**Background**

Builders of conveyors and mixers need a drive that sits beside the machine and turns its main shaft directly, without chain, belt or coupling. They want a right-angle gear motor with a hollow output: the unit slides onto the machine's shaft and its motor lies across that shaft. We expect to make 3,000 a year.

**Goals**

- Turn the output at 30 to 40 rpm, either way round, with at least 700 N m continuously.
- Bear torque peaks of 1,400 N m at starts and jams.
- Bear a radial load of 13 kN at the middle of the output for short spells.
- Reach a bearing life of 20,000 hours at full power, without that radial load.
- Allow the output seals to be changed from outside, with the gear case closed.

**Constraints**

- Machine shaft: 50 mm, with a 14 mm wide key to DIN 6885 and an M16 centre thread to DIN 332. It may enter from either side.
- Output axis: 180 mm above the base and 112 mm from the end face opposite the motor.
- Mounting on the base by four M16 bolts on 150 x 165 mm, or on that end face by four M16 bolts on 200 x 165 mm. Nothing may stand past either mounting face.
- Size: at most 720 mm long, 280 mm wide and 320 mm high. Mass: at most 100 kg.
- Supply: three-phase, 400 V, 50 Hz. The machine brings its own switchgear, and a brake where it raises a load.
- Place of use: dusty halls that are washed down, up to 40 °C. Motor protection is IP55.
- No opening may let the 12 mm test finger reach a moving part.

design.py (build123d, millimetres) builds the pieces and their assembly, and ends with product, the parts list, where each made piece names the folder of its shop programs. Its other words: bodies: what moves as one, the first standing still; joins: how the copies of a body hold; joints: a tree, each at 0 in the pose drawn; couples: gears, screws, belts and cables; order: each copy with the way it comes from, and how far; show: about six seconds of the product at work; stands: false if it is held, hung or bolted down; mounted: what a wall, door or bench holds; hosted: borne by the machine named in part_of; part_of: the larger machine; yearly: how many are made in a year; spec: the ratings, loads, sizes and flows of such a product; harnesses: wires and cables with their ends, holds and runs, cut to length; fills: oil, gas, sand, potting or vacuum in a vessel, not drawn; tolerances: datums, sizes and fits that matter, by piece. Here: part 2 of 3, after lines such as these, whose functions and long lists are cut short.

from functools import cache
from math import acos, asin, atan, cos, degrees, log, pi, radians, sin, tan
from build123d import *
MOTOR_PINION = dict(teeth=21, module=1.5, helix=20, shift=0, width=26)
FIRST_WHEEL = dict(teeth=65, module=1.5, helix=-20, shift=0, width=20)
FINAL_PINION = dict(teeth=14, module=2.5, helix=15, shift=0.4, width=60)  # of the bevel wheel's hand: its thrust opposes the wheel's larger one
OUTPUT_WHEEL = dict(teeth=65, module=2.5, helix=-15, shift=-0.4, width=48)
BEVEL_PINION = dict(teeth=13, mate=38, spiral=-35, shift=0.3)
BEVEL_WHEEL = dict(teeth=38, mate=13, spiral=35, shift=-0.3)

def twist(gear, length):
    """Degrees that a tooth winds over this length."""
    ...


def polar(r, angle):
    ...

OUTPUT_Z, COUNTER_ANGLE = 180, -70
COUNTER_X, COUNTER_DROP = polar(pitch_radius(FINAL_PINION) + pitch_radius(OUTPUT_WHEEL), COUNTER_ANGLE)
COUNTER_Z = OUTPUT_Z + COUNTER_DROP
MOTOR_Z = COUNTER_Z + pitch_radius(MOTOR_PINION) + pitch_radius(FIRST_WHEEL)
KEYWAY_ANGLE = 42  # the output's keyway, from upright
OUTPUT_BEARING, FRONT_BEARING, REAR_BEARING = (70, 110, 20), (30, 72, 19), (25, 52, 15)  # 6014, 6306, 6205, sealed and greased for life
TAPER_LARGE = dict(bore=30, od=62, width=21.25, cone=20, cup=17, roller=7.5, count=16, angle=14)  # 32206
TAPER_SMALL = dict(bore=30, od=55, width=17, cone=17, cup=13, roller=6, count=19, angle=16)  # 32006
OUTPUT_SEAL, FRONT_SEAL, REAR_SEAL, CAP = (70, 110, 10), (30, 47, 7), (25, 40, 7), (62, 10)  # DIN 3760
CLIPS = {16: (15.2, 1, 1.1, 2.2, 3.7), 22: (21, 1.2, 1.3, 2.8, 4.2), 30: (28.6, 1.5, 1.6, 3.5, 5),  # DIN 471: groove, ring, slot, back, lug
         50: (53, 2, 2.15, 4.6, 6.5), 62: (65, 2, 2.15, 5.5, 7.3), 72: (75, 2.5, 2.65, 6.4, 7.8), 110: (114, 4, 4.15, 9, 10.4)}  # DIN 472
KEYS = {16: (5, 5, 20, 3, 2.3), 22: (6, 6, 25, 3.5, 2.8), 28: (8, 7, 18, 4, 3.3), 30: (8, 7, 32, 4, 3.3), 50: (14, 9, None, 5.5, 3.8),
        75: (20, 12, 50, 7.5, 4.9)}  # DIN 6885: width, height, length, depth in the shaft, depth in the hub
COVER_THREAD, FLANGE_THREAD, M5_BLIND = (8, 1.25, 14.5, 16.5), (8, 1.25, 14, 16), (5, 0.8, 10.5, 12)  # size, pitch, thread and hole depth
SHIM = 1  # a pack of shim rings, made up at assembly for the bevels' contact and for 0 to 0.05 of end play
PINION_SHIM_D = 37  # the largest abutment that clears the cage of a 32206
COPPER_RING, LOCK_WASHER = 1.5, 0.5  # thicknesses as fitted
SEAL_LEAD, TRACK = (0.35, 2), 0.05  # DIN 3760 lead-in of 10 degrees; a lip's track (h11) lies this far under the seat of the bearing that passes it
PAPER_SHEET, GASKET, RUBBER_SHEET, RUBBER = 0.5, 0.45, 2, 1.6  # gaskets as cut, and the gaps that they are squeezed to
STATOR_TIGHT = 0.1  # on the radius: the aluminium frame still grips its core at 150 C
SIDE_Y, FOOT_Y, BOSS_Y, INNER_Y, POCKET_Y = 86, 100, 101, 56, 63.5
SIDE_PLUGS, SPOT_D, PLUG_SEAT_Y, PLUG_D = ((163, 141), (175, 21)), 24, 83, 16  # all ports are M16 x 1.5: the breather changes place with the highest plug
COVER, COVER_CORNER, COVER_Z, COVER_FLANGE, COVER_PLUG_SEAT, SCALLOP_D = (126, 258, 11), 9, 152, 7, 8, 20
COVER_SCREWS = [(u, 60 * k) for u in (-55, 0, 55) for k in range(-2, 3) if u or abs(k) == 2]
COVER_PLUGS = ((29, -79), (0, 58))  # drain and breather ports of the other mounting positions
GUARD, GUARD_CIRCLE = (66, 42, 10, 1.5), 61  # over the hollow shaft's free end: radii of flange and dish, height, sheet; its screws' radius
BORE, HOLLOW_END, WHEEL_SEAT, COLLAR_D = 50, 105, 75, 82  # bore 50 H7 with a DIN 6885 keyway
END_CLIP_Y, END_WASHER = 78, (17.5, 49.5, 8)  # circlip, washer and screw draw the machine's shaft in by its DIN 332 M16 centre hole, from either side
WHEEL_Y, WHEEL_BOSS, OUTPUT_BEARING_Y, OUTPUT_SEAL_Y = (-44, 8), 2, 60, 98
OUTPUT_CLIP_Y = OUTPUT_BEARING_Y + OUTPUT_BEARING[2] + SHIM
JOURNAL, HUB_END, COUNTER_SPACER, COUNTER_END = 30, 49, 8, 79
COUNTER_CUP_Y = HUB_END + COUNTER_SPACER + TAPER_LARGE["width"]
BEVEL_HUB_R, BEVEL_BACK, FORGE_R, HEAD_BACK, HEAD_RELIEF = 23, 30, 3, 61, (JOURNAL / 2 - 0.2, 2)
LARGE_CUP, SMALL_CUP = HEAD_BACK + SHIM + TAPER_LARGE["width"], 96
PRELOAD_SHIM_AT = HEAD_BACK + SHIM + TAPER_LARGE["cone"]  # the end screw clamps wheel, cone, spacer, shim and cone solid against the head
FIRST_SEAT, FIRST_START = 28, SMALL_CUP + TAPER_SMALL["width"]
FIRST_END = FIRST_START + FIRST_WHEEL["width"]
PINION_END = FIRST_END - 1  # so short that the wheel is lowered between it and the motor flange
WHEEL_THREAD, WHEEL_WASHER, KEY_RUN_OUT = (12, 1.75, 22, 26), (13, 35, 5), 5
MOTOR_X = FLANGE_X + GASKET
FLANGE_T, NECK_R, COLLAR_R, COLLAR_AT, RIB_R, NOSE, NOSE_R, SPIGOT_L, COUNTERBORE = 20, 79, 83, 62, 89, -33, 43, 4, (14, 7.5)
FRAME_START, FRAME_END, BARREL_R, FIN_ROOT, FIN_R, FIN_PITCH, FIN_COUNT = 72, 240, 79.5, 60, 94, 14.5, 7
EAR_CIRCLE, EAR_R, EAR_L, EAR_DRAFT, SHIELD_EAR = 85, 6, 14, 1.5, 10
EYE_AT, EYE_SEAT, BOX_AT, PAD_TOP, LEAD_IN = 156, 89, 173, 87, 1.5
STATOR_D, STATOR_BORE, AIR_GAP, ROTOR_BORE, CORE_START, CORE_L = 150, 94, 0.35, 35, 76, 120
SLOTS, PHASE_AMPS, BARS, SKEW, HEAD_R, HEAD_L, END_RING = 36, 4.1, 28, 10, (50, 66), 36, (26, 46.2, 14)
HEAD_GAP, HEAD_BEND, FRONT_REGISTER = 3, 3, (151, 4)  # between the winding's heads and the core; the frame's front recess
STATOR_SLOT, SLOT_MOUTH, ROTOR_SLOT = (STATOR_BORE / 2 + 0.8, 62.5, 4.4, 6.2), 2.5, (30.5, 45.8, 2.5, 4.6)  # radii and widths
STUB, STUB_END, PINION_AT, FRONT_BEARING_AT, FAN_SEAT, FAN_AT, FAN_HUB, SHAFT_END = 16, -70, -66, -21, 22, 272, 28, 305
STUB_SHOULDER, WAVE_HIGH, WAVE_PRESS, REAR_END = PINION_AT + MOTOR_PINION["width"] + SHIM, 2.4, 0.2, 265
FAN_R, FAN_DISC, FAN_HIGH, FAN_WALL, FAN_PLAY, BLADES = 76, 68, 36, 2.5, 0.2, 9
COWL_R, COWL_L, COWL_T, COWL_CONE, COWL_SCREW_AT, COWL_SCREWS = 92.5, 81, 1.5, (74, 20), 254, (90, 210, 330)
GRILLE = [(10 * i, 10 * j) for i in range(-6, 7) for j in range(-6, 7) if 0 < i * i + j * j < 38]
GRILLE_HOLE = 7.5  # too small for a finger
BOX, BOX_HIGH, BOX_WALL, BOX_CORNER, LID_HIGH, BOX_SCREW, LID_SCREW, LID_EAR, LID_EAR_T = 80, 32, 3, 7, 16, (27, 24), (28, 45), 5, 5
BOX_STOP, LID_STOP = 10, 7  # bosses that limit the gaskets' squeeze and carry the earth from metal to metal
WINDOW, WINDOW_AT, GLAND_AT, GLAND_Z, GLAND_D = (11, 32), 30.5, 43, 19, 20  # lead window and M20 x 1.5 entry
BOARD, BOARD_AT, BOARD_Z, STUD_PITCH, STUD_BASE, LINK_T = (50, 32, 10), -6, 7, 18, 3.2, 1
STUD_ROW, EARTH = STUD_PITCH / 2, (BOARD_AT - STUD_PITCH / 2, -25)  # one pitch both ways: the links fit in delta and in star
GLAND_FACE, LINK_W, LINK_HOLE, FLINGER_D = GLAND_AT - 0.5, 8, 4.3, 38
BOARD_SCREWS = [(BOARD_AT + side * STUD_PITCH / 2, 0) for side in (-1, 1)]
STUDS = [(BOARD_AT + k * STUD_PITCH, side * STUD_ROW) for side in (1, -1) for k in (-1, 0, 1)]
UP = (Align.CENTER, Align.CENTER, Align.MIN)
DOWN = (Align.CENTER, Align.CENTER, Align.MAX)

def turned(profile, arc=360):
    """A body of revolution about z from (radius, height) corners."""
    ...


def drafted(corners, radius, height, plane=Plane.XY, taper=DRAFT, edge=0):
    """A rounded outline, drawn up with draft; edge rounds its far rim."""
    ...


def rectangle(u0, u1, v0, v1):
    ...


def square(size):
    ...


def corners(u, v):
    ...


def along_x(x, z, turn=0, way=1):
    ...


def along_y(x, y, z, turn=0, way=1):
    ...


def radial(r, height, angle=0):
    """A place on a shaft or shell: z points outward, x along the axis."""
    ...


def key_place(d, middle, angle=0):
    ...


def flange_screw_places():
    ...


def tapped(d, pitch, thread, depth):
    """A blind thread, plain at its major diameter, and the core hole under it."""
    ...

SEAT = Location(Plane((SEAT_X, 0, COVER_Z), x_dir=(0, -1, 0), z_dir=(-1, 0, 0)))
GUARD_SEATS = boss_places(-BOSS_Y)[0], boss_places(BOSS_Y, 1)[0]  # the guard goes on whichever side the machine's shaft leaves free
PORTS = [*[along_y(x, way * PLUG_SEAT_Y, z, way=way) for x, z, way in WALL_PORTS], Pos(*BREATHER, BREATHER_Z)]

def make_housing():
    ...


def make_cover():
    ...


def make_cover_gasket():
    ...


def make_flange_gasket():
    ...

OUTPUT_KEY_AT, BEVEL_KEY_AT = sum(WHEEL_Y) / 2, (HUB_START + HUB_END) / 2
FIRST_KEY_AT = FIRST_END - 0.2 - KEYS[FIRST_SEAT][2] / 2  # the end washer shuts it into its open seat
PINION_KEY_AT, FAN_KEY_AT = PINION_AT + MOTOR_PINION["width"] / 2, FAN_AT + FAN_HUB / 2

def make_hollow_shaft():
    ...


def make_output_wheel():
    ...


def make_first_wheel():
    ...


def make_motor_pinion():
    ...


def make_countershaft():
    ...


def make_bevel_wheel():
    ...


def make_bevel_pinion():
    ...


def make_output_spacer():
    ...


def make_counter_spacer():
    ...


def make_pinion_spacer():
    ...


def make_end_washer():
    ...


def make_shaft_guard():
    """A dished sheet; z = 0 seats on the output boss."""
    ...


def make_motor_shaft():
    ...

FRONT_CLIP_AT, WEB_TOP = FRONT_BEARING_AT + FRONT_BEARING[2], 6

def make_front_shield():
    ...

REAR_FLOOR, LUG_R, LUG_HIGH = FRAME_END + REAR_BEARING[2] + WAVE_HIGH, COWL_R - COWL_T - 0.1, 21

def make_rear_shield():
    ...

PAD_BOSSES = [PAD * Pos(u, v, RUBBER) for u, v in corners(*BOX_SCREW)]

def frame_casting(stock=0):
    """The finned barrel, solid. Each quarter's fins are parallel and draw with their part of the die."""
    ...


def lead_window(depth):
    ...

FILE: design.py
def make_frame():
    with BuildPart() as frame:
        add(frame_casting())
        add(turned([(0, 0), (STATOR_D / 2, 0), (STATOR_D / 2, FRAME_END - LEAD_IN), (STATOR_D / 2 + LEAD_IN / 3, FRAME_END), (0, FRAME_END)]), mode=Mode.SUBTRACT)
        with Locations((0, 0, FRAME_START)):  # turned last, when the core has stretched the barrel
            Cylinder(FRONT_REGISTER[0] / 2, FRONT_REGISTER[1], align=UP, mode=Mode.SUBTRACT)
        with Locations(Pos(0, 0, FRAME_START), Pos(0, 0, FRAME_END - EAR_L - 2)):
            with PolarLocations(EAR_CIRCLE, 4, 45):
                Cylinder(3, EAR_L + 2, align=UP, mode=Mode.SUBTRACT)
        with Locations(radial(EYE_SEAT, EYE_AT, 90)):
            Cylinder(4, 20, align=DOWN, mode=Mode.SUBTRACT)
        with Locations(*PAD_BOSSES):
            add(tapped(*M5_BLIND), mode=Mode.SUBTRACT)
    return frame.part


def slot_outline(inner, outer, inner_width, outer_width):
    """A round-ended slot on +x between two radii."""
    a, b = inner_width / 2, outer_width / 2
    with BuildSketch() as slot:
        with BuildLine():
            Line((inner + a, -a), (outer - b, -b))
            ThreePointArc((outer - b, -b), (outer, 0), (outer - b, b))
            Line((outer - b, b), (inner + a, a))
            ThreePointArc((inner + a, a), (inner, 0), (inner + a, -a))
        make_face()
    return slot.sketch


def make_stator_core(stock=0):
    with BuildPart() as core:
        with BuildSketch():
            Circle(STATOR_D / 2 + STATOR_TIGHT + stock)
            Circle(STATOR_BORE / 2 - stock, mode=Mode.SUBTRACT)
            with PolarLocations(0, SLOTS):
                add(slot_outline(*STATOR_SLOT), mode=Mode.SUBTRACT)
            with PolarLocations(STATOR_BORE / 2, SLOTS):
                Rectangle(5, SLOT_MOUTH, mode=Mode.SUBTRACT)
        extrude(amount=CORE_L)
    return core.part


def make_winding():
    with BuildPart() as winding:
        for start, length, bend in ((0, CORE_L, 0), (0, -HEAD_L / 2, HEAD_BEND), (CORE_L, HEAD_L / 2, HEAD_BEND)):  # the heads are bent back, clear of the rotor's end rings
            with BuildSketch(Plane.XY.offset(start)):
                with PolarLocations(bend, SLOTS):
                    add(slot_outline(*STATOR_SLOT))
            extrude(amount=length)
        with BuildSketch(Plane.XZ):
            with Locations(*[(sum(HEAD_R) / 2, z) for z in (-(HEAD_L + HEAD_GAP) / 2, CORE_L + (HEAD_L + HEAD_GAP) / 2)]):
                RectangleRounded(HEAD_R[1] - HEAD_R[0], HEAD_L - HEAD_GAP, 5)
        revolve(axis=Axis.Z)
    return winding.part


def rotor_bars():
    slot = slot_outline(*ROTOR_SLOT).face()
    with BuildPart() as bar:
        loft([slot, Pos(0, 0, CORE_L) * Rot(0, 0, SKEW) * slot], ruled=True)
    return [Rot(0, 0, 360 * k / BARS) * bar.part for k in range(BARS)]


def make_rotor_core(stock=0):
    with BuildPart() as core:
        Cylinder(STATOR_BORE / 2 - AIR_GAP + stock, CORE_L, align=UP)
        Hole(ROTOR_BORE / 2 - stock)
        add(rotor_bars(), mode=Mode.SUBTRACT)
    return core.part


def end_rings():
    inner, outer, thick = END_RING
    return [turned([(inner, face), (outer, face), (outer - 1, face + way * thick), (inner + 1, face + way * thick)]) for face, way in ((0, -1), (CORE_L, 1))]


def make_cage():
    """Bars and end rings, cast in the core"""
    with BuildPart() as cage:
        add(rotor_bars())
        add(end_rings())
    return cage.part


def fan_moulding():
    width, depth = KEYS[FAN_SEAT][0], KEYS[FAN_SEAT][4]
    hub, long = FAN_SEAT / 2 + 4, FAN_HUB - FAN_PLAY
    blade = [(hub - 1, 0), (FAN_R, 0), (FAN_R - 0.5, FAN_HIGH - 8), (FAN_R - 8, FAN_HIGH), (45, FAN_HIGH), (28, 12), (hub - 1, 12)]
    with BuildPart() as one:
        with BuildSketch(Plane.XZ):
            Polygon(*blade, align=None)
        extrude(amount=FAN_WALL, both=True)
        add(drafted(rectangle(0, FAN_R + 2, -1.2, 1.2), 0.8, FAN_HIGH, taper=0.6), mode=Mode.INTERSECT)
    with BuildPart() as fan:
        Cone(FAN_DISC, FAN_DISC - 0.2, FAN_WALL, align=UP)
        Cone(hub, hub - 0.5, long, align=UP)
        add(drafted(rectangle(0, hub + depth - 0.5, -width / 2 - 3, width / 2 + 3), 2, long))
        with PolarLocations(0, BLADES, 180 / BLADES):
            add(one.part)
        with BuildSketch():
            Circle(FAN_SEAT / 2 - 0.6)
            Rectangle(FAN_SEAT / 2 + depth, width, align=(Align.MIN, Align.CENTER))
        extrude(amount=long, taper=-0.5, mode=Mode.SUBTRACT)
    return fan.part


def make_fan():
    with BuildPart() as fan:
        add(fan_moulding())
        Hole(FAN_SEAT / 2)  # reamed straight, for a press fit
    return fan.part


def cowl_form(inset, high=COWL_L):
    """The cowl's outer (inset 0) or inner form; its end lies on z = 0."""
    (flat, rise), lean = COWL_CONE, 0.4 * inset
    with BuildPart() as form:
        with BuildSketch(Plane.XZ) as outline:
            Polygon((0, inset), (flat - lean, inset), (COWL_R - inset, rise + lean), (COWL_R - inset, high), (0, high), align=None)
            fillet(outline.vertices().group_by(Axis.X)[-1].sort_by(Axis.Y)[0], 20 - inset)
            fillet(outline.vertices().group_by(Axis.Y)[0].sort_by(Axis.X)[-1], 10 - inset)
        revolve(axis=Axis.Z)
    return form.part


COWL_HOLES = [radial(COWL_R, FRAME_END + COWL_L - COWL_SCREW_AT, -angle) for angle in COWL_SCREWS]


def make_cowl():
    with BuildPart() as cowl:
        add(cowl_form(0))
        add(cowl_form(COWL_T), mode=Mode.SUBTRACT)
        with Locations(*GRILLE):
            Cylinder(GRILLE_HOLE / 2, 4 * COWL_T, mode=Mode.SUBTRACT)
        with Locations(*COWL_HOLES):
            Cylinder(2.75, 4 * COWL_T, mode=Mode.SUBTRACT)
    return cowl.part


def lid_ears(length):
    with BuildPart() as ears:
        with BuildSketch():
            with Locations(*corners(LID_SCREW[0], LID_SCREW[1] - 3)):
                SlotCenterToCenter(6, 2 * LID_EAR, rotation=90)
        extrude(amount=length, taper=2)
    return ears.part


def box_casting(stock=0):
    rim = Plane.XY.offset(BOX_HIGH).reverse()
    with BuildPart() as box:
        add(drafted(square(BOX), BOX_CORNER, BOX_HIGH, rim))
        add(Pos(0, 0, BOX_HIGH) * Rot(180, 0, 0) * lid_ears(11))
        add(drafted(rectangle(0, GLAND_AT + stock, -15, 15), 2, BOX_HIGH, rim))
        add(drafted(square(BOX - 2 * BOX_WALL), BOX_CORNER - BOX_WALL, BOX_HIGH - BOX_WALL, rim, 1.2, edge=1), mode=Mode.SUBTRACT)
        with Locations(*BOARD_SCREWS, EARTH):
            with Locations((0, 0, BOX_WALL)):
                Cone(5.5, 5, BOARD_Z - BOX_WALL, align=UP)
        with Locations(*[(u, v, BOX_HIGH) for u, v in corners(*LID_SCREW)]):
            Cone(LID_STOP / 2, LID_STOP / 2 - 0.1, RUBBER, align=UP)
        add(lead_window(BOX_WALL + 1), mode=Mode.SUBTRACT)
    return box.part


def make_terminal_box():
    with BuildPart() as box:
        add(box_casting(stock=0.5))
        split(bisect_by=Plane.YZ.offset(GLAND_FACE).reverse())
        with Locations(*corners(*BOX_SCREW)):
            Hole(2.75)
        with Locations(*BOARD_SCREWS, EARTH, *corners(*LID_SCREW)):
            Hole(2)
        with Locations(radial(GLAND_FACE, GLAND_Z)):
            Cylinder(GLAND_D / 2, 10, align=DOWN, mode=Mode.SUBTRACT)
    return box.part


def lid_casting():
    with BuildPart() as lid:
        add(drafted(square(BOX), BOX_CORNER, LID_HIGH, taper=3, edge=4))
        add(lid_ears(LID_EAR_T))
        add(drafted(square(BOX - 2 * BOX_WALL), BOX_CORNER - BOX_WALL, LID_HIGH - BOX_WALL, taper=3, edge=1.5), mode=Mode.SUBTRACT)
    return lid.part


def make_lid():
    with BuildPart() as lid:
        add(lid_casting())
        with Locations(*corners(*LID_SCREW)):
            Hole(2.25)
    return lid.part


def make_lid_gasket():
    with BuildPart() as gasket:
        with BuildSketch():
            RectangleRounded(BOX, BOX, BOX_CORNER)
            with Locations((-LID_SCREW[0], 0), (LID_SCREW[0], 0)):
                SlotCenterToCenter(2 * LID_SCREW[1], LID_STOP + 5, rotation=90)
            RectangleRounded(BOX - 8, BOX - 8, 4, mode=Mode.SUBTRACT)
            with Locations(*corners(*LID_SCREW)):
                Circle(LID_STOP / 2 + 0.2, mode=Mode.SUBTRACT)
        extrude(amount=RUBBER_SHEET)
    return gasket.part


def make_box_gasket():
    with BuildPart() as gasket:
        with BuildSketch():
            RectangleRounded(BOX, BOX, BOX_CORNER)
            with Locations((WINDOW_AT, 0)):
                RectangleRounded(*WINDOW, 4, mode=Mode.SUBTRACT)
            with Locations(*corners(*BOX_SCREW)):
                Circle(BOX_STOP / 2 + 0.3, mode=Mode.SUBTRACT)
        extrude(amount=RUBBER_SHEET)
    return gasket.part


def make_link():
    with BuildPart() as link:
        with BuildSketch():
            SlotCenterToCenter(STUD_PITCH, LINK_W, rotation=90)
            with Locations((0, -STUD_ROW), (0, STUD_ROW)):
                Circle(LINK_HOLE / 2, mode=Mode.SUBTRACT)
        extrude(amount=LINK_T)
    return link.part


def washer(bore, outside, thick):
    with BuildPart() as part:
        Cylinder(outside / 2, thick, align=UP)
        Hole(bore / 2)
    return part.part


def make_flinger():
    return washer(STUB + 1, FLINGER_D, SHIM)


# ---- Bought parts
def ball_bearing(bore, outside, width):
    r, big, low, high = bore / 2, outside / 2, (bore + outside) / 4 - 0.1 * (outside - bore), (bore + outside) / 4 + 0.1 * (outside - bore)
    inner = [(r, 1), (r + 1, 0), (low, 0), (low, 0.15 * width + 0.02), (high - 0.02, 0.15 * width + 0.02)]
    outer = [(big, 1), (big - 1, 0), (high, 0), (high, 0.5), (low + 0.05, 0.5), (low + 0.05, 0.15 * width), (high, 0.15 * width)]
    return [turned([*half, *[(x, width - z) for x, z in half[::-1]]]) for half in (inner, outer)]


def taper_bearing(bore, od, width, cone, cup, roller, count, angle):
    """Cone with its rollers, and cup. The cup's back lies on z = 0, the cone's on z = width."""
    r, high, long, slope = (bore + od) / 4, width - 0.53 * cone, 0.66 * cone, tan(radians(angle - 2))
    race = [r - 0.45 * roller + (z - high) * slope for z in (width - cone, width - 3)]
    with BuildPart() as inner:
        add(turned([(bore / 2, width - cone), (race[0], width - cone), (race[1], width - 3), (race[1] + 0.4 * roller, width - 3), (race[1] + 0.4 * roller, width),
                    (bore / 2 + 1, width), (bore / 2, width - 1)]))
        with PolarLocations(r, count):
            with Locations(Pos(0, 0, high) * Rot(0, angle - 2, 0)):
                Cylinder(roller / 2, long)
    track = [r + roller / 2 / cos(radians(angle - 2)) + 0.04 + (z - high) * slope for z in (0, cup)]
    return inner.part, turned([(track[0], 0), (od / 2 - 1, 0), (od / 2, 1), (od / 2, cup), (track[1], cup)])


def shaft_seal(d, outside, w):
    """The air side lies on z = 0; the sprung lip faces the oil, and lies on its track."""
    r, big = d / 2 - TRACK, outside / 2
    return turned([(big - 0.7, 0), (big, 0.1 * w), (big, 0.9 * w), (big - 0.7, w), (big - 2.2, w), (big - 2.2, 0.3 * w), (r + 0.36 * w, 0.3 * w), (r + 0.36 * w, 0.9 * w),
                   (r + 0.2 * w, 0.95 * w), (r, 0.72 * w), (r + 0.2 * w, 0.28 * w), (r + 0.2 * w, 0), *seal_face(r + 0.2 * w, big)])


def seal_face(inner, outer):
    """The ring groove in a wide seal's face."""
    middle = (inner + outer) / 2
    return [(middle - 2, 0), (middle - 1, 1), (middle + 1, 1), (middle + 2, 0)] if outer - inner > 12 else []


def end_cap(d, w):
    r = d / 2
    return turned([(0, 0), (r - 1, 0), (r, 1), (r, w - 1), (r - 0.7, w), (r - 2.5, w), (r - 2.5, 2), (0, 2)])


def circlip(d):
    """DIN 471 on a shaft, DIN 472 in a bore, sprung into its groove."""
    floor, thick, _, back, lug = CLIPS[d]
    r, way, gap = (floor / 2, 1, lug) if floor < d else (floor / 2, -1, 1.7 * lug)
    with BuildPart() as clip:
        with BuildSketch():
            Circle(r)
            with Locations((0, 0.2 * way * back)):
                Circle(r + 0.8 * way * back, mode=Mode.ADD if way > 0 else Mode.SUBTRACT)
            with Locations((0, -r - way * lug / 2)):
                RectangleRounded(gap + 2.2 * lug, lug, 0.3 * lug)
            Circle(r, mode=Mode.SUBTRACT if way > 0 else Mode.INTERSECT)
            Rectangle(gap, d + lug, align=(Align.CENTER, Align.MAX), mode=Mode.SUBTRACT)
            with Locations(*[(u * (gap + lug) / 2, -r - way * 0.55 * lug) for u in (-1, 1)]):
                Circle(0.18 * lug, mode=Mode.SUBTRACT)
        extrude(amount=thick)
    return clip.part


def key(d, square_end=False):
    width, height, length = KEYS[d][:3]
    with BuildPart() as part:
        with BuildSketch():
            SlotOverall(length, width)
            if square_end:
                Rectangle(length / 2, width, align=(Align.MIN, Align.CENTER))
        extrude(amount=height)
        chamfer(part.faces().filter_by(Plane.XY).edges(), 0.3)
    return part.part


def hexagon(across, start, high):
    with BuildPart() as part:
        with BuildSketch(Plane.XY.offset(start)):
            RegularPolygon(across / 2, 6, major_radius=False)
        extrude(amount=high)
    return part.part


def screw(d, length, head, high, socket=0, deep=0):
    """A round head with a hexagon socket, or without a socket a hexagon head."""
    r = d / 2
    with BuildPart() as part:
        add(turned([(0, -length), (r - 0.5, -length), (r, 0.5 - length), (r, 0), (0, 0)]))
        if socket:
            add(turned([(0, 0), (head / 2, 0), (head / 2, 0.9 * high), (head / 2 - 0.1 * high, high), (0, high)]))
            add(hexagon(socket, high - deep, deep), mode=Mode.SUBTRACT)
        else:
            add(hexagon(head, 0, high))
    return part.part


def pan_screw(d, length, head, high):
    with BuildPart() as part:
        add(turned([(0, -length), (d / 2 - 0.5, -length), (d / 2, 0.5 - length), (d / 2, 0), (head / 2, 0), (head / 2, 0.45 * high), (0.3 * head, high), (0, high)]))
        with Locations(Pos(0, 0, high), Pos(0, 0, high) * Rot(0, 0, 90)):
            Box(0.5 * head, 1, 0.55 * high, align=DOWN, mode=Mode.SUBTRACT)
    return part.part


def nut(d, across, high):
    with BuildPart() as part:
        add(hexagon(across, 0, high))
        Hole(d / 2)
    return part.part


def wave_washer(bore, outside, thick):
    """Twice as high when free; it presses the rear bearing with 100 N."""
    wave = (WAVE_HIGH + WAVE_PRESS - thick) / 2
    rims = [Edge.make_spline([(*polar(d / 2, a), wave + wave * cos(radians(3 * a))) for a in range(0, 360, 10)], periodic=True) for d in (bore, outside)]
    with BuildPart() as part:
        extrude(Face.make_surface_from_curves(*rims), amount=thick, dir=(0, 0, 1))
    return part.part


def eye_bolt():
    with BuildPart() as part:
        add(turned([(0, -13), (3.3, -13), (4, -12.3), (4, 0), (10, 0), (10, 2.7), (2.2, 6), (0, 6)]))
        with Locations(Pos(0, 0, 18) * Rot(90, 0, 0)):
            Torus(14, 4)
    return part.part


def breather():
    with BuildPart() as part:
        add(turned([(0, -10), (PLUG_D / 2, -10), (PLUG_D / 2, 6), (4.5, 6), (4.5, 11), (7, 11), (7, 14), (5, 16), (0, 16)]))
        add(hexagon(20, 0, 6))
        Cylinder(2, 22, mode=Mode.SUBTRACT)
        with Locations(Pos(0, 0, 8.5) * Rot(90, 0, 0)):
            Hole(1)
    return part.part


def terminal_board():
    with BuildPart() as board:
        with BuildSketch():
            with Locations((BOARD_AT, 0)):
                RectangleRounded(*BOARD[:2], 3)
        extrude(amount=BOARD[2])
        with Locations(Plane.XY.offset(BOARD[2])):
            with Locations(*BOARD_SCREWS):
                CounterBoreHole(2.25, 3.75, 5)
            with Locations(*STUDS):
                Hole(2, 6)
    return board.part


def stud():
    with BuildPart() as part:
        add(turned(rectangle(0, 2, -6, 14)))
        add(hexagon(7, 0, STUD_BASE))
    return part.part


# ---- Where the shafts stand so that all teeth mesh
def meshed(turn, teeth, toward, mate_teeth, back):
    """The mate's angle, from one gear's angle and the directions in which each sees the other."""
    return back - (0.5 - (toward - turn) * teeth / 360 % 1) * 360 / mate_teeth


WHEEL_START, FIRST_TEETH_X = WHEEL_Y[0] + WHEEL_BOSS, COUNTER_X + FIRST_START
COUNTER_TURN = (meshed(KEYWAY_ANGLE + 180, OUTPUT_WHEEL["teeth"], 90 - COUNTER_ANGLE, FINAL_PINION["teeth"], 270 - COUNTER_ANGLE)
                - twist(FINAL_PINION, WHEEL_START + HUB_END))
BEVEL_TURN = meshed(COUNTER_TURN, BEVEL_WHEEL["teeth"], 90, BEVEL_PINION["teeth"], 0)
MOTOR_TURN = meshed(BEVEL_TURN, FIRST_WHEEL["teeth"], 90, MOTOR_PINION["teeth"], 270) - twist(MOTOR_PINION, FIRST_TEETH_X - MOTOR_X - PINION_AT)
BOX_PLACE = Location(Plane((MOTOR_X + BOX_AT, -PAD_TOP - RUBBER, MOTOR_Z), x_dir=(1, 0, 0), z_dir=(0, -1, 0)))
STUD_Z, LEAD_R = BOARD_Z + BOARD[2], HEAD_R[1] - 0.25
LINK_TOP = STUD_Z + STUD_BASE + LINK_T


def on_output(y, way=1):
    return along_y(0, y, OUTPUT_Z, way * KEYWAY_ANGLE, way)


def on_counter(y, way=1):
    return along_y(COUNTER_X, y, COUNTER_Z, way * COUNTER_TURN, way)


def on_pinion(x, way=1):
    return along_x(COUNTER_X + x, COUNTER_Z, way * BEVEL_TURN, way)


def on_motor(x, way=1):
    return along_x(MOTOR_X + x, MOTOR_Z, 0, way)


def on_rotor(x):
    return along_x(MOTOR_X + x, MOTOR_Z, MOTOR_TURN)


def in_box(u, v, w):
    return BOX_PLACE * Pos(u, v, w)


if __name__ == "__main__":
    output_rings, front_rings, rear_rings = ball_bearing(*OUTPUT_BEARING), ball_bearing(*FRONT_BEARING), ball_bearing(*REAR_BEARING)
    large_rings, small_rings = taper_bearing(**TAPER_LARGE), taper_bearing(**TAPER_SMALL)
    *plug_seats, breather_seat = [*[SEAT * Pos(u, v, GASKET + COVER_PLUG_SEAT) for u, v in COVER_PLUGS], *PORTS]
    large_places = [on_counter(-COUNTER_CUP_Y), on_counter(COUNTER_CUP_Y, -1), on_pinion(LARGE_CUP, -1)]
    paper, rubber = (GASKET - PAPER_SHEET) / 2, (RUBBER - RUBBER_SHEET) / 2
    ears, both = [polar(EAR_CIRCLE, 45 + 90 * k) for k in range(4)], (-1, 1)
    assembly = Compound(children=[
        Location() * make_housing(),  # Housing-1
        SEAT * Pos(0, 0, paper) * make_cover_gasket(),  # Cover gasket-1
        SEAT * Pos(0, 0, GASKET) * make_cover(),  # Cover-1
        *[SEAT * Pos(u, v, GASKET + COVER_FLANGE) * screw(8, 20, 13, 5.3) for u, v in COVER_SCREWS],  # Cover screw
        *[seat * washer(PLUG_D + 0.2, 20, COPPER_RING) for seat in (*plug_seats, breather_seat)],  # Plug ring
        *[seat * Pos(0, 0, COPPER_RING) * screw(PLUG_D, 12, 21, 3, 8, 7.5) for seat in plug_seats],  # Oil plug
        breather_seat * Pos(0, 0, COPPER_RING) * breather(),  # Breather-1
        on_output(0) * make_hollow_shaft(),  # Hollow shaft-1
        on_output(0) * key_place(WHEEL_SEAT, OUTPUT_KEY_AT, 180) * key(WHEEL_SEAT),  # Output key-1
        on_output(WHEEL_START) * Rot(0, 0, 180) * make_output_wheel(),  # Output wheel-1
        on_output(-OUTPUT_BEARING_Y) * make_output_spacer(),  # Output spacer-1
        *[on_output(s * OUTPUT_BEARING_Y, s) * output_rings[0] for s in both],  # Output bearing inner
        *[on_output(s * OUTPUT_BEARING_Y, s) * output_rings[1] for s in both],  # Output bearing outer
        *[on_output(s * (OUTPUT_CLIP_Y - SHIM), s) * washer(90, 109.8, SHIM) for s in both],  # Output shim
        *[on_output(s * OUTPUT_CLIP_Y, s) * circlip(OUTPUT_BEARING[1]) for s in both],  # Output circlip
        *[on_output(s * OUTPUT_SEAL_Y, -s) * shaft_seal(*OUTPUT_SEAL) for s in both],  # Output seal
        on_output(END_CLIP_Y) * circlip(BORE),  # End circlip-1
        on_output(END_CLIP_Y + CLIPS[BORE][1]) * make_end_washer(),  # End washer-1
        on_output(END_CLIP_Y + CLIPS[BORE][1] + END_WASHER[2]) * screw(16, 45, 24, 10),  # End screw-1
        GUARD_SEATS[1] * make_shaft_guard(),  # Shaft guard-1
        *[GUARD_SEATS[1] * Pos(*polar(GUARD_CIRCLE, 45 + 90 * k), GUARD[3]) * pan_screw(5, 10, 9.5, 3.7) for k in range(4)],  # Guard screw
        on_counter(0) * make_countershaft(),  # Countershaft-1
        on_counter(0) * key_place(JOURNAL, BEVEL_KEY_AT) * key(JOURNAL),  # Bevel key-1
        on_counter(0) * make_bevel_wheel(),  # Bevel wheel-1
        *[on_counter(s * HUB_END, s) * make_counter_spacer() for s in both],  # Counter spacer
        *[place * large_rings[0] for place in large_places],  # Taper cone
        *[place * large_rings[1] for place in large_places],  # Taper cup
        *[on_counter(s * COUNTER_CUP_Y, s) * washer(50, 61.8, SHIM) for s in both],  # Counter shim
        *[on_counter(s * (COUNTER_CUP_Y + SHIM), s) * circlip(TAPER_LARGE["od"]) for s in both],  # Bore circlip
        *[on_counter(s * (BOSS_Y - 1), -s) * end_cap(*CAP) for s in both],  # End cap
        on_pinion(0) * make_bevel_pinion(),  # Bevel pinion-1
        *[on_pinion(x) * washer(JOURNAL + 0.15, PINION_SHIM_D, SHIM) for x in (HEAD_BACK, PRELOAD_SHIM_AT)],  # Pinion shim
        on_pinion(PRELOAD_SHIM_AT + SHIM) * make_pinion_spacer(),  # Pinion spacer-1
        on_pinion(SMALL_CUP) * small_rings[0],  # Small taper cone-1
        on_pinion(SMALL_CUP) * small_rings[1],  # Small taper cup-1
        on_pinion(FIRST_START) * make_first_wheel(),  # First wheel-1
        on_pinion(0) * key_place(FIRST_SEAT, FIRST_KEY_AT) * key(FIRST_SEAT, True),  # Wheel key-1
        on_pinion(FIRST_END) * washer(*WHEEL_WASHER),  # Wheel washer-1
        on_pinion(FIRST_END + WHEEL_WASHER[2]) * screw(12, 25, 18, 12, 10, 6.6),  # Wheel screw-1
        on_motor(paper - GASKET) * make_flange_gasket(),  # Flange gasket-1
        on_motor(0) * make_front_shield(),  # Front shield-1
        *[on_motor(FLANGE_T - COUNTERBORE[1]) * Pos(at) * screw(8, 25, 13, 8, 6, 4.4) for at in flange_screw_places()],  # Flange screw
        on_motor(NOSE + FRONT_SEAL[2], -1) * shaft_seal(*FRONT_SEAL),  # Motor seal-1
        on_motor(FRONT_BEARING_AT) * front_rings[0],  # Front bearing inner-1
        on_motor(FRONT_BEARING_AT) * front_rings[1],  # Front bearing outer-1
        on_motor(FRONT_CLIP_AT) * circlip(FRONT_BEARING[1]),  # Front circlip-1
        on_rotor(0) * make_motor_shaft(),  # Motor shaft-1
        on_rotor(FRONT_BEARING_AT - CLIPS[FRONT_BEARING[0]][1]) * circlip(FRONT_BEARING[0]),  # Bearing circlip-1
        on_rotor(STUB_SHOULDER - SHIM) * make_flinger(),  # Flinger-1
        on_rotor(0) * key_place(STUB, PINION_KEY_AT) * key(STUB),  # Pinion key-1
        on_rotor(PINION_AT) * make_motor_pinion(),  # Motor pinion-1
        on_rotor(PINION_AT - CLIPS[STUB][1]) * circlip(STUB),  # Pinion circlip-1
        on_rotor(CORE_START) * make_rotor_core(),  # Rotor core-1
        on_rotor(CORE_START) * make_cage(),  # Rotor cage-1
        on_motor(0) * make_frame(),  # Motor frame-1
        on_motor(CORE_START) * make_stator_core(),  # Stator core-1
        on_motor(CORE_START) * make_winding(),  # Stator winding-1
        on_motor(FRAME_END) * rear_rings[0],  # Rear bearing inner-1
        on_motor(FRAME_END) * rear_rings[1],  # Rear bearing outer-1
        on_motor(REAR_FLOOR - WAVE_HIGH - WAVE_PRESS / 2) * wave_washer(43.5, 51.6, 0.6),  # Wave washer-1
        on_motor(FRAME_END) * make_rear_shield(),  # Rear shield-1
        on_motor(REAR_END, -1) * shaft_seal(*REAR_SEAL),  # Rear seal-1
        *[place * Pos(at) * screw(6, 20, 10, 6, 5, 3.3) for place in (on_motor(COLLAR_AT, -1), on_motor(FRAME_END + SHIELD_EAR)) for at in ears],  # Shield screw
        on_rotor(0) * key_place(FAN_SEAT, FAN_KEY_AT) * key(FAN_SEAT),  # Key-1
        on_rotor(FAN_AT) * make_fan(),  # Fan-1
        on_rotor(FAN_AT + FAN_HUB) * circlip(FAN_SEAT),  # Fan circlip-1
        on_motor(FRAME_END + COWL_L, -1) * make_cowl(),  # Cowl-1
        *[on_motor(0) * radial(COWL_R, COWL_SCREW_AT, angle) * washer(5.3, 10, LOCK_WASHER) for angle in COWL_SCREWS],  # Cowl washer
        *[on_motor(0) * radial(COWL_R + LOCK_WASHER, COWL_SCREW_AT, angle) * pan_screw(5, 10, 9.5, 3.7) for angle in COWL_SCREWS],  # Cowl screw
        on_motor(0) * radial(EYE_SEAT, EYE_AT, 90) * Rot(0, 0, 60) * eye_bolt(),  # Eye bolt-1
        in_box(0, 0, rubber - RUBBER) * make_box_gasket(),  # Box gasket-1
        in_box(0, 0, 0) * make_terminal_box(),  # Terminal box-1
        *[in_box(*at, BOX_WALL) * screw(5, 12, 8.5, 5, 4, 2.75) for at in corners(*BOX_SCREW)],  # Box screw
        in_box(0, 0, BOARD_Z) * terminal_board(),  # Terminal board-1
        *[in_box(*at, STUD_Z) * stud() for at in STUDS],  # Terminal stud
        *[in_box(u, 0, STUD_Z + STUD_BASE) * make_link() for u, _ in STUDS[:3]],  # Delta link
        *[in_box(*at, LINK_TOP) * washer(4.3, 9, LOCK_WASHER) for at in STUDS],  # Terminal washer
        *[in_box(*at, LINK_TOP + LOCK_WASHER) * nut(4, 7, 3.2) for at in STUDS],  # Terminal nut
        *[in_box(*at, STUD_Z - 5) * screw(4, 12, 7, 4, 3, 2.2) for at in BOARD_SCREWS],  # Board screw
        in_box(*EARTH, BOARD_Z) * washer(4.3, 9, 0.8),  # Earth washer-1
        in_box(*EARTH, BOARD_Z + 0.8) * washer(4.3, 9, LOCK_WASHER),  # Earth lock washer-1
        in_box(*EARTH, BOARD_Z + 0.8 + LOCK_WASHER) * pan_screw(4, 8, 8, 3.1),  # Earth screw-1
        BOX_PLACE * radial(GLAND_FACE, GLAND_Z) * screw(GLAND_D, 8, 24, 4, 8, 3),  # Entry plug-1
        in_box(0, 0, BOX_HIGH + rubber) * make_lid_gasket(),  # Lid gasket-1
        in_box(0, 0, BOX_HIGH + RUBBER) * make_lid(),  # Terminal lid-1
        *[in_box(*at, BOX_HIGH + RUBBER + LID_EAR_T) * pan_screw(4, 16, 8, 3.1) for at in corners(*LID_SCREW)],  # Lid screw
    ])


PAINT = "#8fb0cf paint"  # the unit is sprayed as a whole after its test run, not piece by piece
GEAR_STEEL, IRON, DIE_CAST, CORE_STEEL = "case-hardening steel 20MnCr5", "cast iron", "aluminium A380", "electrical steel M400-50A"
X, Y, BACK, NEAR, TOP = [1, 0, 0], [0, 1, 0], [-1, 0, 0], [0, -1, 0], [0, 0, 1]


def made(folder, material, finish, **more):
    return {"folder": folder, "material": material, "finish": finish, **more}


def bought(name, material, finish, grams, **more):
    return {"bought": name, "material": material, "finish": finish, "grams": grams, **more}


def thread(male, d, pitch, start, end):
    return [{"male": male, "d": d, "pitch": pitch, "from": [0, 0, start], "to": [0, 0, end]}]


def clip(name, grams):
    return bought(name, "spring steel", "blackened spring steel", grams, flexible=True)


def bearing(piece, name, grams):
    return {f"{piece} {half}": bought(name, "bearing steel 100Cr6", "ground steel", grams / 2) for half in ("inner", "outer")}


def copies(name, first, last):
    return [f"{name}-{k}" for k in range(first, last + 1)]


def put(names, way=None, travel=0, **more):
    return {"put": names if isinstance(names, list) else [names], **({"from": way, "travel": travel} if way else {}), **more}


def at(place, *point):
    return list((place * Pos(*point)).position)


def outward(angle):
    return [0, *polar(1, angle)]


def lowered(slide):
    """In through the motor flange, down to the bevel pinion's axis, and so far along it."""
    return [[slide, 0, 0], [0, 0, MOTOR_Z - COUNTER_Z], [80, 0, 0]]


def key_way(place):
    return list(place.z_axis.direction)


def fit(place, d, size, position=None, ra=1.6):
    """A round face by a point on its axis, or by its height on z; the band lies on the size as drawn."""
    return {"at": place if isinstance(place, list) else [0, 0, place], "d": d, "size": size, "ra": ra, **({"position": position} if position else {})}


def drawing(datums, *features):
    return {"general": "ISO 2768-mK", **({"datums": datums} if datums else {}), "features": list(features)}


def winding_lead(net, stud, row, length):
    """One end of a phase: from the rear winding head through the window to its stud. row: its place across the window."""
    u, v = stud
    way, head = v / STUD_ROW, (LEAD_R**2 - row**2) ** 0.5 - PAD_TOP - RUBBER
    lane = way * (35 - abs(row) / 2)
    return {"name": f"Lead {net}", "after": "Delta link-3",
            "ends": {"coil": {"on": "Stator winding-1", "by": "lead", "at": at(BOX_PLACE, WINDOW_AT, row, head), "out": NEAR},
                     "stud": {"on": f"Terminal stud-{STUDS.index(stud) + 1}", "by": "ring M4", "at": at(BOX_PLACE, u, v, LINK_TOP), "out": [0, 0, way], "row": NEAR}},
            "runs": [["coil", length, at(BOX_PLACE, WINDOW_AT, row, BOX_WALL), at(BOX_PLACE, u + 10, lane, STUD_Z + 2), "stud"]],
            "wires": [[net, "coil.1", "stud.1", f"0.75 mm2 silicone 600 V {PHASES[net[0]]}", PHASE_AMPS]]}


PHASES = {"U": "brown", "V": "black", "W": "grey"}
ENDS, ROWS, LENGTHS = ("U1", "V1", "W1", "W2", "U2", "V2"), (2.5, 7.5, 12.5, -2.5, -7.5, -12.5), (115, 90, 70) * 2  # the links join them in delta
product = {
    "name": "Helical bevel gear motor, size 77, 3 kW, hollow shaft",
    "yearly": 3000,
    "pieces": {
        "Housing": made("housing", IRON, PAINT),
        "Cover": made("cover", IRON, PAINT),
        "Cover gasket": made("cover_gasket", "aramid paper", "dark grey"),
        "Flange gasket": made("flange_gasket", "aramid paper", "#7f9cb8"),
        "Hollow shaft": made("hollow_shaft", "alloy steel 42CrMo4", "ground steel"),
        "Output wheel": made("output_wheel", GEAR_STEEL, "steel"),
        "Output spacer": made("output_spacer", "steel C45", "steel"),
        "Countershaft": made("countershaft", GEAR_STEEL, "steel"),
        "Bevel wheel": made("bevel_wheel", GEAR_STEEL, "steel"),
        "Counter spacer": made("counter_spacer", "steel C45", "steel"),
        "Bevel pinion": made("bevel_pinion", GEAR_STEEL, "steel"),
        "Pinion spacer": made("pinion_spacer", "steel C45", "steel"),
        "End washer": made("end_washer", "steel C45", "steel"),
        "First wheel": made("first_wheel", GEAR_STEEL, "steel"),
        "Motor pinion": made("motor_pinion", GEAR_STEEL, "steel"),
        "Flinger": made("flinger", "steel DC01", "steel"),
        "Front shield": made("front_shield", IRON, PAINT),
        "Rear shield": made("rear_shield", IRON, PAINT),
        "Motor frame": made("motor_frame", DIE_CAST, PAINT),
        "Motor shaft": made("motor_shaft", "steel C45", "steel"),
        "Stator core": made("stator_core", CORE_STEEL, "dark grey steel"),
        "Stator winding": made("stator_winding", "copper winding", "copper"),
        "Rotor core": made("rotor_core", CORE_STEEL, "dark grey steel"),
        "Rotor cage": made("rotor_cage", "aluminium A356", "aluminium"),
        "Fan": made("fan", "PP", "black plastic"),
        "Cowl": made("cowl", "steel DC01", PAINT),
        "Shaft guard": made("shaft_guard", "steel DC01", PAINT),
        "Terminal box": made("terminal_box", DIE_CAST, PAINT),
        "Terminal lid": made("terminal_lid", DIE_CAST, PAINT),
        "Box gasket": made("box_gasket", "rubber NBR", "black rubber"),
        "Lid gasket": made("lid_gasket", "rubber NBR", "black rubber"),
        "Delta link": made("delta_link", "brass C260", "brass"),
        # the output bearings stand above the oil; the room between each and its seal is packed with grease
        **bearing("Output bearing", "deep groove ball bearing 6014 sealed, 70 x 110 x 20, 39.7 kN", 620),
        **bearing("Front bearing", "deep groove ball bearing 6306 sealed, 30 x 72 x 19, 26 kN", 350),
        **bearing("Rear bearing", "deep groove ball bearing 6205 sealed, 25 x 52 x 15, 14.8 kN", 130),
        "Taper cone": bought("taper roller bearing 32206, 30 x 62 x 21.25, 62 kN", "bearing steel 100Cr6", "ground steel", 190),
        "Taper cup": bought("taper roller bearing 32206, 30 x 62 x 21.25, 62 kN", "bearing steel 100Cr6", "ground steel", 95),
        "Small taper cone": bought("taper roller bearing 32006, 30 x 55 x 17", "bearing steel 100Cr6", "ground steel", 115),
        "Small taper cup": bought("taper roller bearing 32006, 30 x 55 x 17", "bearing steel 100Cr6", "ground steel", 55),
        "Output seal": bought("rotary shaft seal 70 x 110 x 10, type A, nbr", "rubber", "#425a80 rubber", 110),
        "Motor seal": bought("rotary shaft seal 30 x 47 x 7, type A, nbr", "rubber", "black rubber", 14),
        "Rear seal": bought("rotary shaft seal 25 x 40 x 7, type A, nbr", "rubber", "black rubber", 10),
        "End cap": bought("sealing end cap 62 x 10, steel in nbr", "rubber", "#7f9fcf paint", 35),
        "Output circlip": clip("bore circlip DIN 472 110 x 4, groove 114 x 4.15", 65),
        "Bore circlip": clip("bore circlip DIN 472 62 x 2, groove 65 x 2.15", 12),
        "Front circlip": clip("bore circlip DIN 472 72 x 2.5, groove 75 x 2.65", 18),
        "End circlip": clip("bore circlip DIN 472 50 x 2, groove 53 x 2.15", 7),
        "Bearing circlip": clip("shaft circlip DIN 471 30 x 1.5, groove 28.6 x 1.6", 3.3),
        "Fan circlip": clip("shaft circlip DIN 471 22 x 1.2, groove 21 x 1.3", 1.5),
        "Pinion circlip": clip("shaft circlip DIN 471 16 x 1, groove 15.2 x 1.1", 0.7),

        "Wave washer": bought("wave spring washer for bearing 6205, 51.6 x 43.5 x 0.6, 100 N", "spring steel", "bright steel", 2.9, flexible=True),
        "Output shim": bought("shim ring 90 x 110 x 1, steel, DIN 988", "steel strip, cold rolled", "steel", 24),
        "Counter shim": bought("shim ring 50 x 62 x 1, steel, DIN 988", "steel strip, cold rolled", "steel", 8),
        "Pinion shim": bought("shim ring 30 x 37 x 1, steel", "steel strip, cold rolled", "steel", 3),
        "Output key": bought("parallel key DIN6885 A 20 x 12 x 50, steel C45", "steel C45", "bright steel", 86),
        "Bevel key": bought("parallel key DIN6885 A 8 x 7 x 32, steel C45", "steel C45", "bright steel", 13),
        "Wheel key": bought("parallel key DIN6885 AB 8 x 7 x 18, steel C45", "steel C45", "bright steel", 7),
        "Key": bought("parallel key DIN6885 A 6 x 6 x 25, steel C45", "steel C45", "bright steel", 7),
        "Pinion key": bought("parallel key DIN6885 A 5 x 5 x 20, steel C45", "steel C45", "bright steel", 4),
        "Wheel washer": bought("heavy washer DIN 6340 M12, 13 x 35 x 5, hardened", "steel C45", "blackened steel", 32),
        "Oil plug": bought("screw plug DIN908 M16x1.5, steel, hexagon socket 8", "mild steel S235", "zinc steel", 22, threads=thread(True, PLUG_D, 1.5, -2.25, -12)),
        "Plug ring": bought("flat sealing ring DIN 7603 16 x 20 x 1.5, copper, for M16", "copper, annealed", "copper", 1.4),
        "Breather": bought("breather valve M16 x 1.5, brass", "brass C360", "brass", 40, threads=thread(True, PLUG_D, 1.5, -1.5, -10)),
        "Eye bolt": bought("eye bolt DIN580 M8, 140 kg, steel C15E, zinc-plated", "forged steel C15E", "zinc steel", 47, threads=thread(True, 8, 1.25, -13, 0)),
        "Entry plug": bought("screw plug M20 x 1.5 with sealing lip for a cable entry, nylon, IP68", "pa6", PAINT, 4, threads=thread(True, GLAND_D, 1.5, 0, -8)),
        "Terminal board": bought("motor terminal board 50 x 32, six M4 studs, 690 V 16 A", "bakelite", "ivory plastic", 25),
        "Terminal stud": bought("motor terminal board 50 x 32, six M4 studs, 690 V 16 A", "brass C360", "brass", 3, threads=thread(True, 4, 0.7, STUD_BASE, 14)),
        "Terminal nut": {"bought": "ISO4032 M4", "finish": "brass"},
        # wheel, end, cover, flange, shield, box and guard screws go in with thread lock
        "Wheel screw": {"bought": "ISO4762 M12x25"},
        "End screw": {"bought": "ISO4017 M16x45", "hosted": True},
        "Cover screw": {"bought": "ISO4017 M8x20", "finish": PAINT},
        "Flange screw": {"bought": "ISO4762 M8x25", "finish": PAINT},
        "Shield screw": {"bought": "ISO4762 M6x20", "finish": PAINT},
        "Box screw": {"bought": "ISO4762 M5x12"},
        "Board screw": {"bought": "ISO4762 M4x12"},
        "Cowl screw": {"bought": "ISO7045 M5x10", "finish": "stainless"},
        "Guard screw": {"bought": "ISO7045 M5x10", "finish": "stainless"},
        "Lid screw": {"bought": "ISO7045 M4x16", "finish": "stainless"},
        "Earth screw": {"bought": "ISO7045 M4x8"},
        "Earth washer": {"bought": "ISO7089 M4"},
        "Earth lock washer": {"bought": "DIN137 M4"},
        "Terminal washer": {"bought": "DIN137 M4"},
        "Cowl washer": {"bought": "DIN137 M5", "finish": "stainless"},
    },
    "bodies": {
        "frame": ["Housing-1"],
        "rotor": ["Motor shaft-1", "Rotor core-1", "Rotor cage-1", "Front bearing inner-1", "Rear bearing inner-1", "Bearing circlip-1", "Flinger-1",
                  "Pinion key-1", "Motor pinion-1", "Pinion circlip-1", "Key-1", "Fan-1", "Fan circlip-1"],
        "pinion shaft": ["Bevel pinion-1", *copies("Pinion shim", 1, 2), "Taper cone-3", "Pinion spacer-1", "Small taper cone-1", "Wheel key-1", "First wheel-1",
                         "Wheel washer-1", "Wheel screw-1"],
        "countershaft": ["Countershaft-1", "Bevel key-1", "Bevel wheel-1", *copies("Counter spacer", 1, 2), *copies("Taper cone", 1, 2)],
        "output shaft": ["Hollow shaft-1", "Output key-1", "Output wheel-1", "Output spacer-1", *copies("Output bearing inner", 1, 2),
                         "End circlip-1", "End washer-1", "End screw-1"],
    },
    "joins": [
        # the wheels and the rotor core go on warm, and the frame hot over its core
        *[[name, "Housing-1", "press"] for name in ("Taper cup-3", "Small taper cup-1", *copies("Output seal", 1, 2), *copies("End cap", 1, 2))],
        *[[name, "Hollow shaft-1", "press"] for name in ("Output wheel-1", *copies("Output bearing inner", 1, 2))],
        *[[name, "Countershaft-1", "press"] for name in ("Bevel wheel-1", *copies("Taper cone", 1, 2))],
        *[[name, "Bevel pinion-1", "press"] for name in ("Taper cone-3", "Small taper cone-1", "First wheel-1")],
        *[[name, "Motor shaft-1", "press"] for name in ("Rotor core-1", "Front bearing inner-1", "Rear bearing inner-1", "Motor pinion-1", "Fan-1")],
        ["Motor seal-1", "Front shield-1", "press"], ["Rear seal-1", "Rear shield-1", "press"], ["Stator core-1", "Motor frame-1", "press"],
        ["Stator winding-1", "Stator core-1", "glue"], ["Rotor cage-1", "Rotor core-1", "overmould"],  # impregnating varnish; cast into the core
    ],
    "joints": [
        {"name": "motor", "type": "hinge", "on": "frame", "moves": "rotor", "at": [MOTOR_X, 0, MOTOR_Z], "axis": X},
        {"name": "bevel", "type": "hinge", "on": "frame", "moves": "pinion shaft", "at": [COUNTER_X + LARGE_CUP, 0, COUNTER_Z], "axis": X},
        {"name": "counter", "type": "hinge", "on": "frame", "moves": "countershaft", "at": [COUNTER_X, 0, COUNTER_Z], "axis": Y},
        {"name": "output", "type": "hinge", "on": "frame", "moves": "output shaft", "at": [0, 0, OUTPUT_Z], "axis": Y},
    ],
    "couples": [
        {"follows": "bevel", "drive": "motor", "ratio": -MOTOR_PINION["teeth"] / FIRST_WHEEL["teeth"], "between": ["First wheel-1", "Motor pinion-1"]},
        {"follows": "counter", "drive": "bevel", "ratio": -BEVEL_PINION["teeth"] / BEVEL_WHEEL["teeth"], "between": ["Bevel wheel-1", "Bevel pinion-1"]},
        {"follows": "output", "drive": "counter", "ratio": -FINAL_PINION["teeth"] / OUTPUT_WHEEL["teeth"], "between": ["Output wheel-1", "Countershaft-1"]},
    ],
    "order": [
        put("Housing-1"),
        put("Taper cup-3", BACK, 280),
        put("Small taper cup-1", path=lowered(20)),
        {"group": "bevel pinion", "steps": [put("Bevel pinion-1"), *[put(name, X, 80) for name in ("Pinion shim-1", "Taper cone-3", "Pinion shim-2", "Pinion spacer-1")]]},
        put("@bevel pinion", BACK, 320),
        put("Small taper cone-1", path=lowered(PINION_END - SMALL_CUP + 1)),
        put("Wheel key-1", path=lowered(PINION_END - FIRST_START + 1)),
        put("First wheel-1", path=lowered(PINION_END - FIRST_START + 1)),
        put("Wheel washer-1", path=lowered(2)),
        put("Wheel screw-1", X, 50),
        put("Bevel wheel-1", path=[[-2, 6, 0], [-28, 0, 0], [0, -25, 22], [-190, 0, 0]]),
        {"group": "countershaft", "steps": [put("Countershaft-1"), put("Bevel key-1", key_way(on_counter(0) * radial(0, 0)), 10)]},
        put("@countershaft", NEAR, 190),
        *[put(names, way, 60) for k, way in ((1, NEAR), (2, Y))
          for names in (f"Counter spacer-{k}", [f"Taper cone-{k}", f"Taper cup-{k}"], f"Counter shim-{k}", f"Bore circlip-{k}", f"End cap-{k}")],
        put("Output wheel-1", path=[[-2, 0, 5.5], [-28, 2, 0], [-20, 0, -16], [-160, 0, 0]]),
        {"group": "hollow shaft", "steps": [put("Hollow shaft-1"), put("Output key-1", key_way(on_output(0) * radial(0, 0, 180)), 15)]},
        put("@hollow shaft", Y, 220),
        put("Output spacer-1", NEAR, 70),
        *[put(names, way, 60) for k, way in ((1, NEAR), (2, Y))
          for names in ([f"Output bearing inner-{k}", f"Output bearing outer-{k}"], f"Output shim-{k}", f"Output circlip-{k}", f"Output seal-{k}")],
        *[put(name, Y, 80) for name in ("End circlip-1", "End washer-1", "End screw-1")],
        *[put(names, Y, 40) for names in ("Shaft guard-1", copies("Guard screw", 1, 4))],
        *[put(names, BACK, 40) for names in ("Cover gasket-1", "Cover-1", copies("Cover screw", 1, 12), copies("Plug ring", 1, 2), copies("Oil plug", 1, 2))],
        *[put(copies(name, 3, 4), NEAR, 30) for name in ("Plug ring", "Oil plug")],
        *[put(name, Y, 30) for name in ("Plug ring-5", "Oil plug-5")],
        *[put(name, TOP, 50) for name in ("Plug ring-6", "Breather-1")],
        {"group": "stator", "steps": [put("Stator core-1"), put("Stator winding-1", in_place="wound")]},
        # the cage is cast in the raw stack, which is then ground inside and outside; the rotor is balanced on its shaft
        {"group": "rotor", "steps": [put("Rotor core-1"), put("Rotor cage-1", X, 140), put("Motor shaft-1", BACK, 250)]},
        {"group": "motor", "steps": [
            put("Front shield-1"),
            put(["Front bearing inner-1", "Front bearing outer-1"], X, 100),
            put("Front circlip-1", X, 90),
            put("@rotor", X, 150),
            *[put(name, BACK, 60) for name in ("Bearing circlip-1", "Motor seal-1")],
            {"group": "wound frame", "steps": [put("Motor frame-1"), put("@stator", X, 210)]},
            put("@wound frame", X, 280),
            *[put(f"Shield screw-{k + 1}", path=[[-22, 0, 0], [0, *polar(30, -45 - 90 * k)]]) for k in range(4)],
            *[put(names, X, 80) for names in (["Rear bearing inner-1", "Rear bearing outer-1"], "Wave washer-1", "Rear shield-1", copies("Shield screw", 5, 8), "Rear seal-1")],
            put("Key-1", outward(MOTOR_TURN), 10),
            *[put(name, X, 100) for name in ("Fan-1", "Fan circlip-1", "Cowl-1")],
            *[put(f"Cowl {name}-{k}", outward(angle), 20) for k, angle in enumerate(COWL_SCREWS, 1) for name in ("washer", "screw")],
            put("Eye bolt-1", TOP, 30),
            *[put(names, NEAR, 50) for names in ("Box gasket-1", "Terminal box-1", copies("Box screw", 1, 4), ["Terminal board-1", *copies("Terminal stud", 1, 6)],
                                                 copies("Board screw", 1, 2), "Earth washer-1", "Earth lock washer-1", "Earth screw-1", copies("Delta link", 1, 3),
                                                 copies("Terminal washer", 1, 6), copies("Terminal nut", 1, 6))],
            put("Entry plug-1", X, 20),
            *[put(names, NEAR, 40) for names in ("Lid gasket-1", "Terminal lid-1", copies("Lid screw", 1, 4))],
            put("Flinger-1", BACK, 40),
            put("Pinion key-1", outward(MOTOR_TURN), 10),
            *[put(name, BACK, 40) for name in ("Motor pinion-1", "Pinion circlip-1")],
        ]},
        put("Flange gasket-1", X, 20),
        put("@motor", X, 75, lead=360 / twist(MOTOR_PINION, 1), at=[MOTOR_X, 0, MOTOR_Z]),  # it goes in straight, and only its rotor turns into mesh
        *[put(f"Flange screw-{k}", path=[[37, 0, 0], [0, u / 3, v / 3]]) for k, (u, v) in enumerate(flange_screw_places(), 1)],
    ],
    "harnesses": [winding_lead(*lead) for lead in zip(ENDS, STUDS, ROWS, LENGTHS)],
    "show": [{"move": {"motor": 7920}, "seconds": 6, "steady": True}],
    "fills": [{"in": "Housing-1", "of": "gear oil VG 320", "litres": 2.1}],  # up to the level plug, Oil plug-5
    "stands": False,
    "mounted": ["Housing-1"],
    "part_of": "conveyor or mixer",
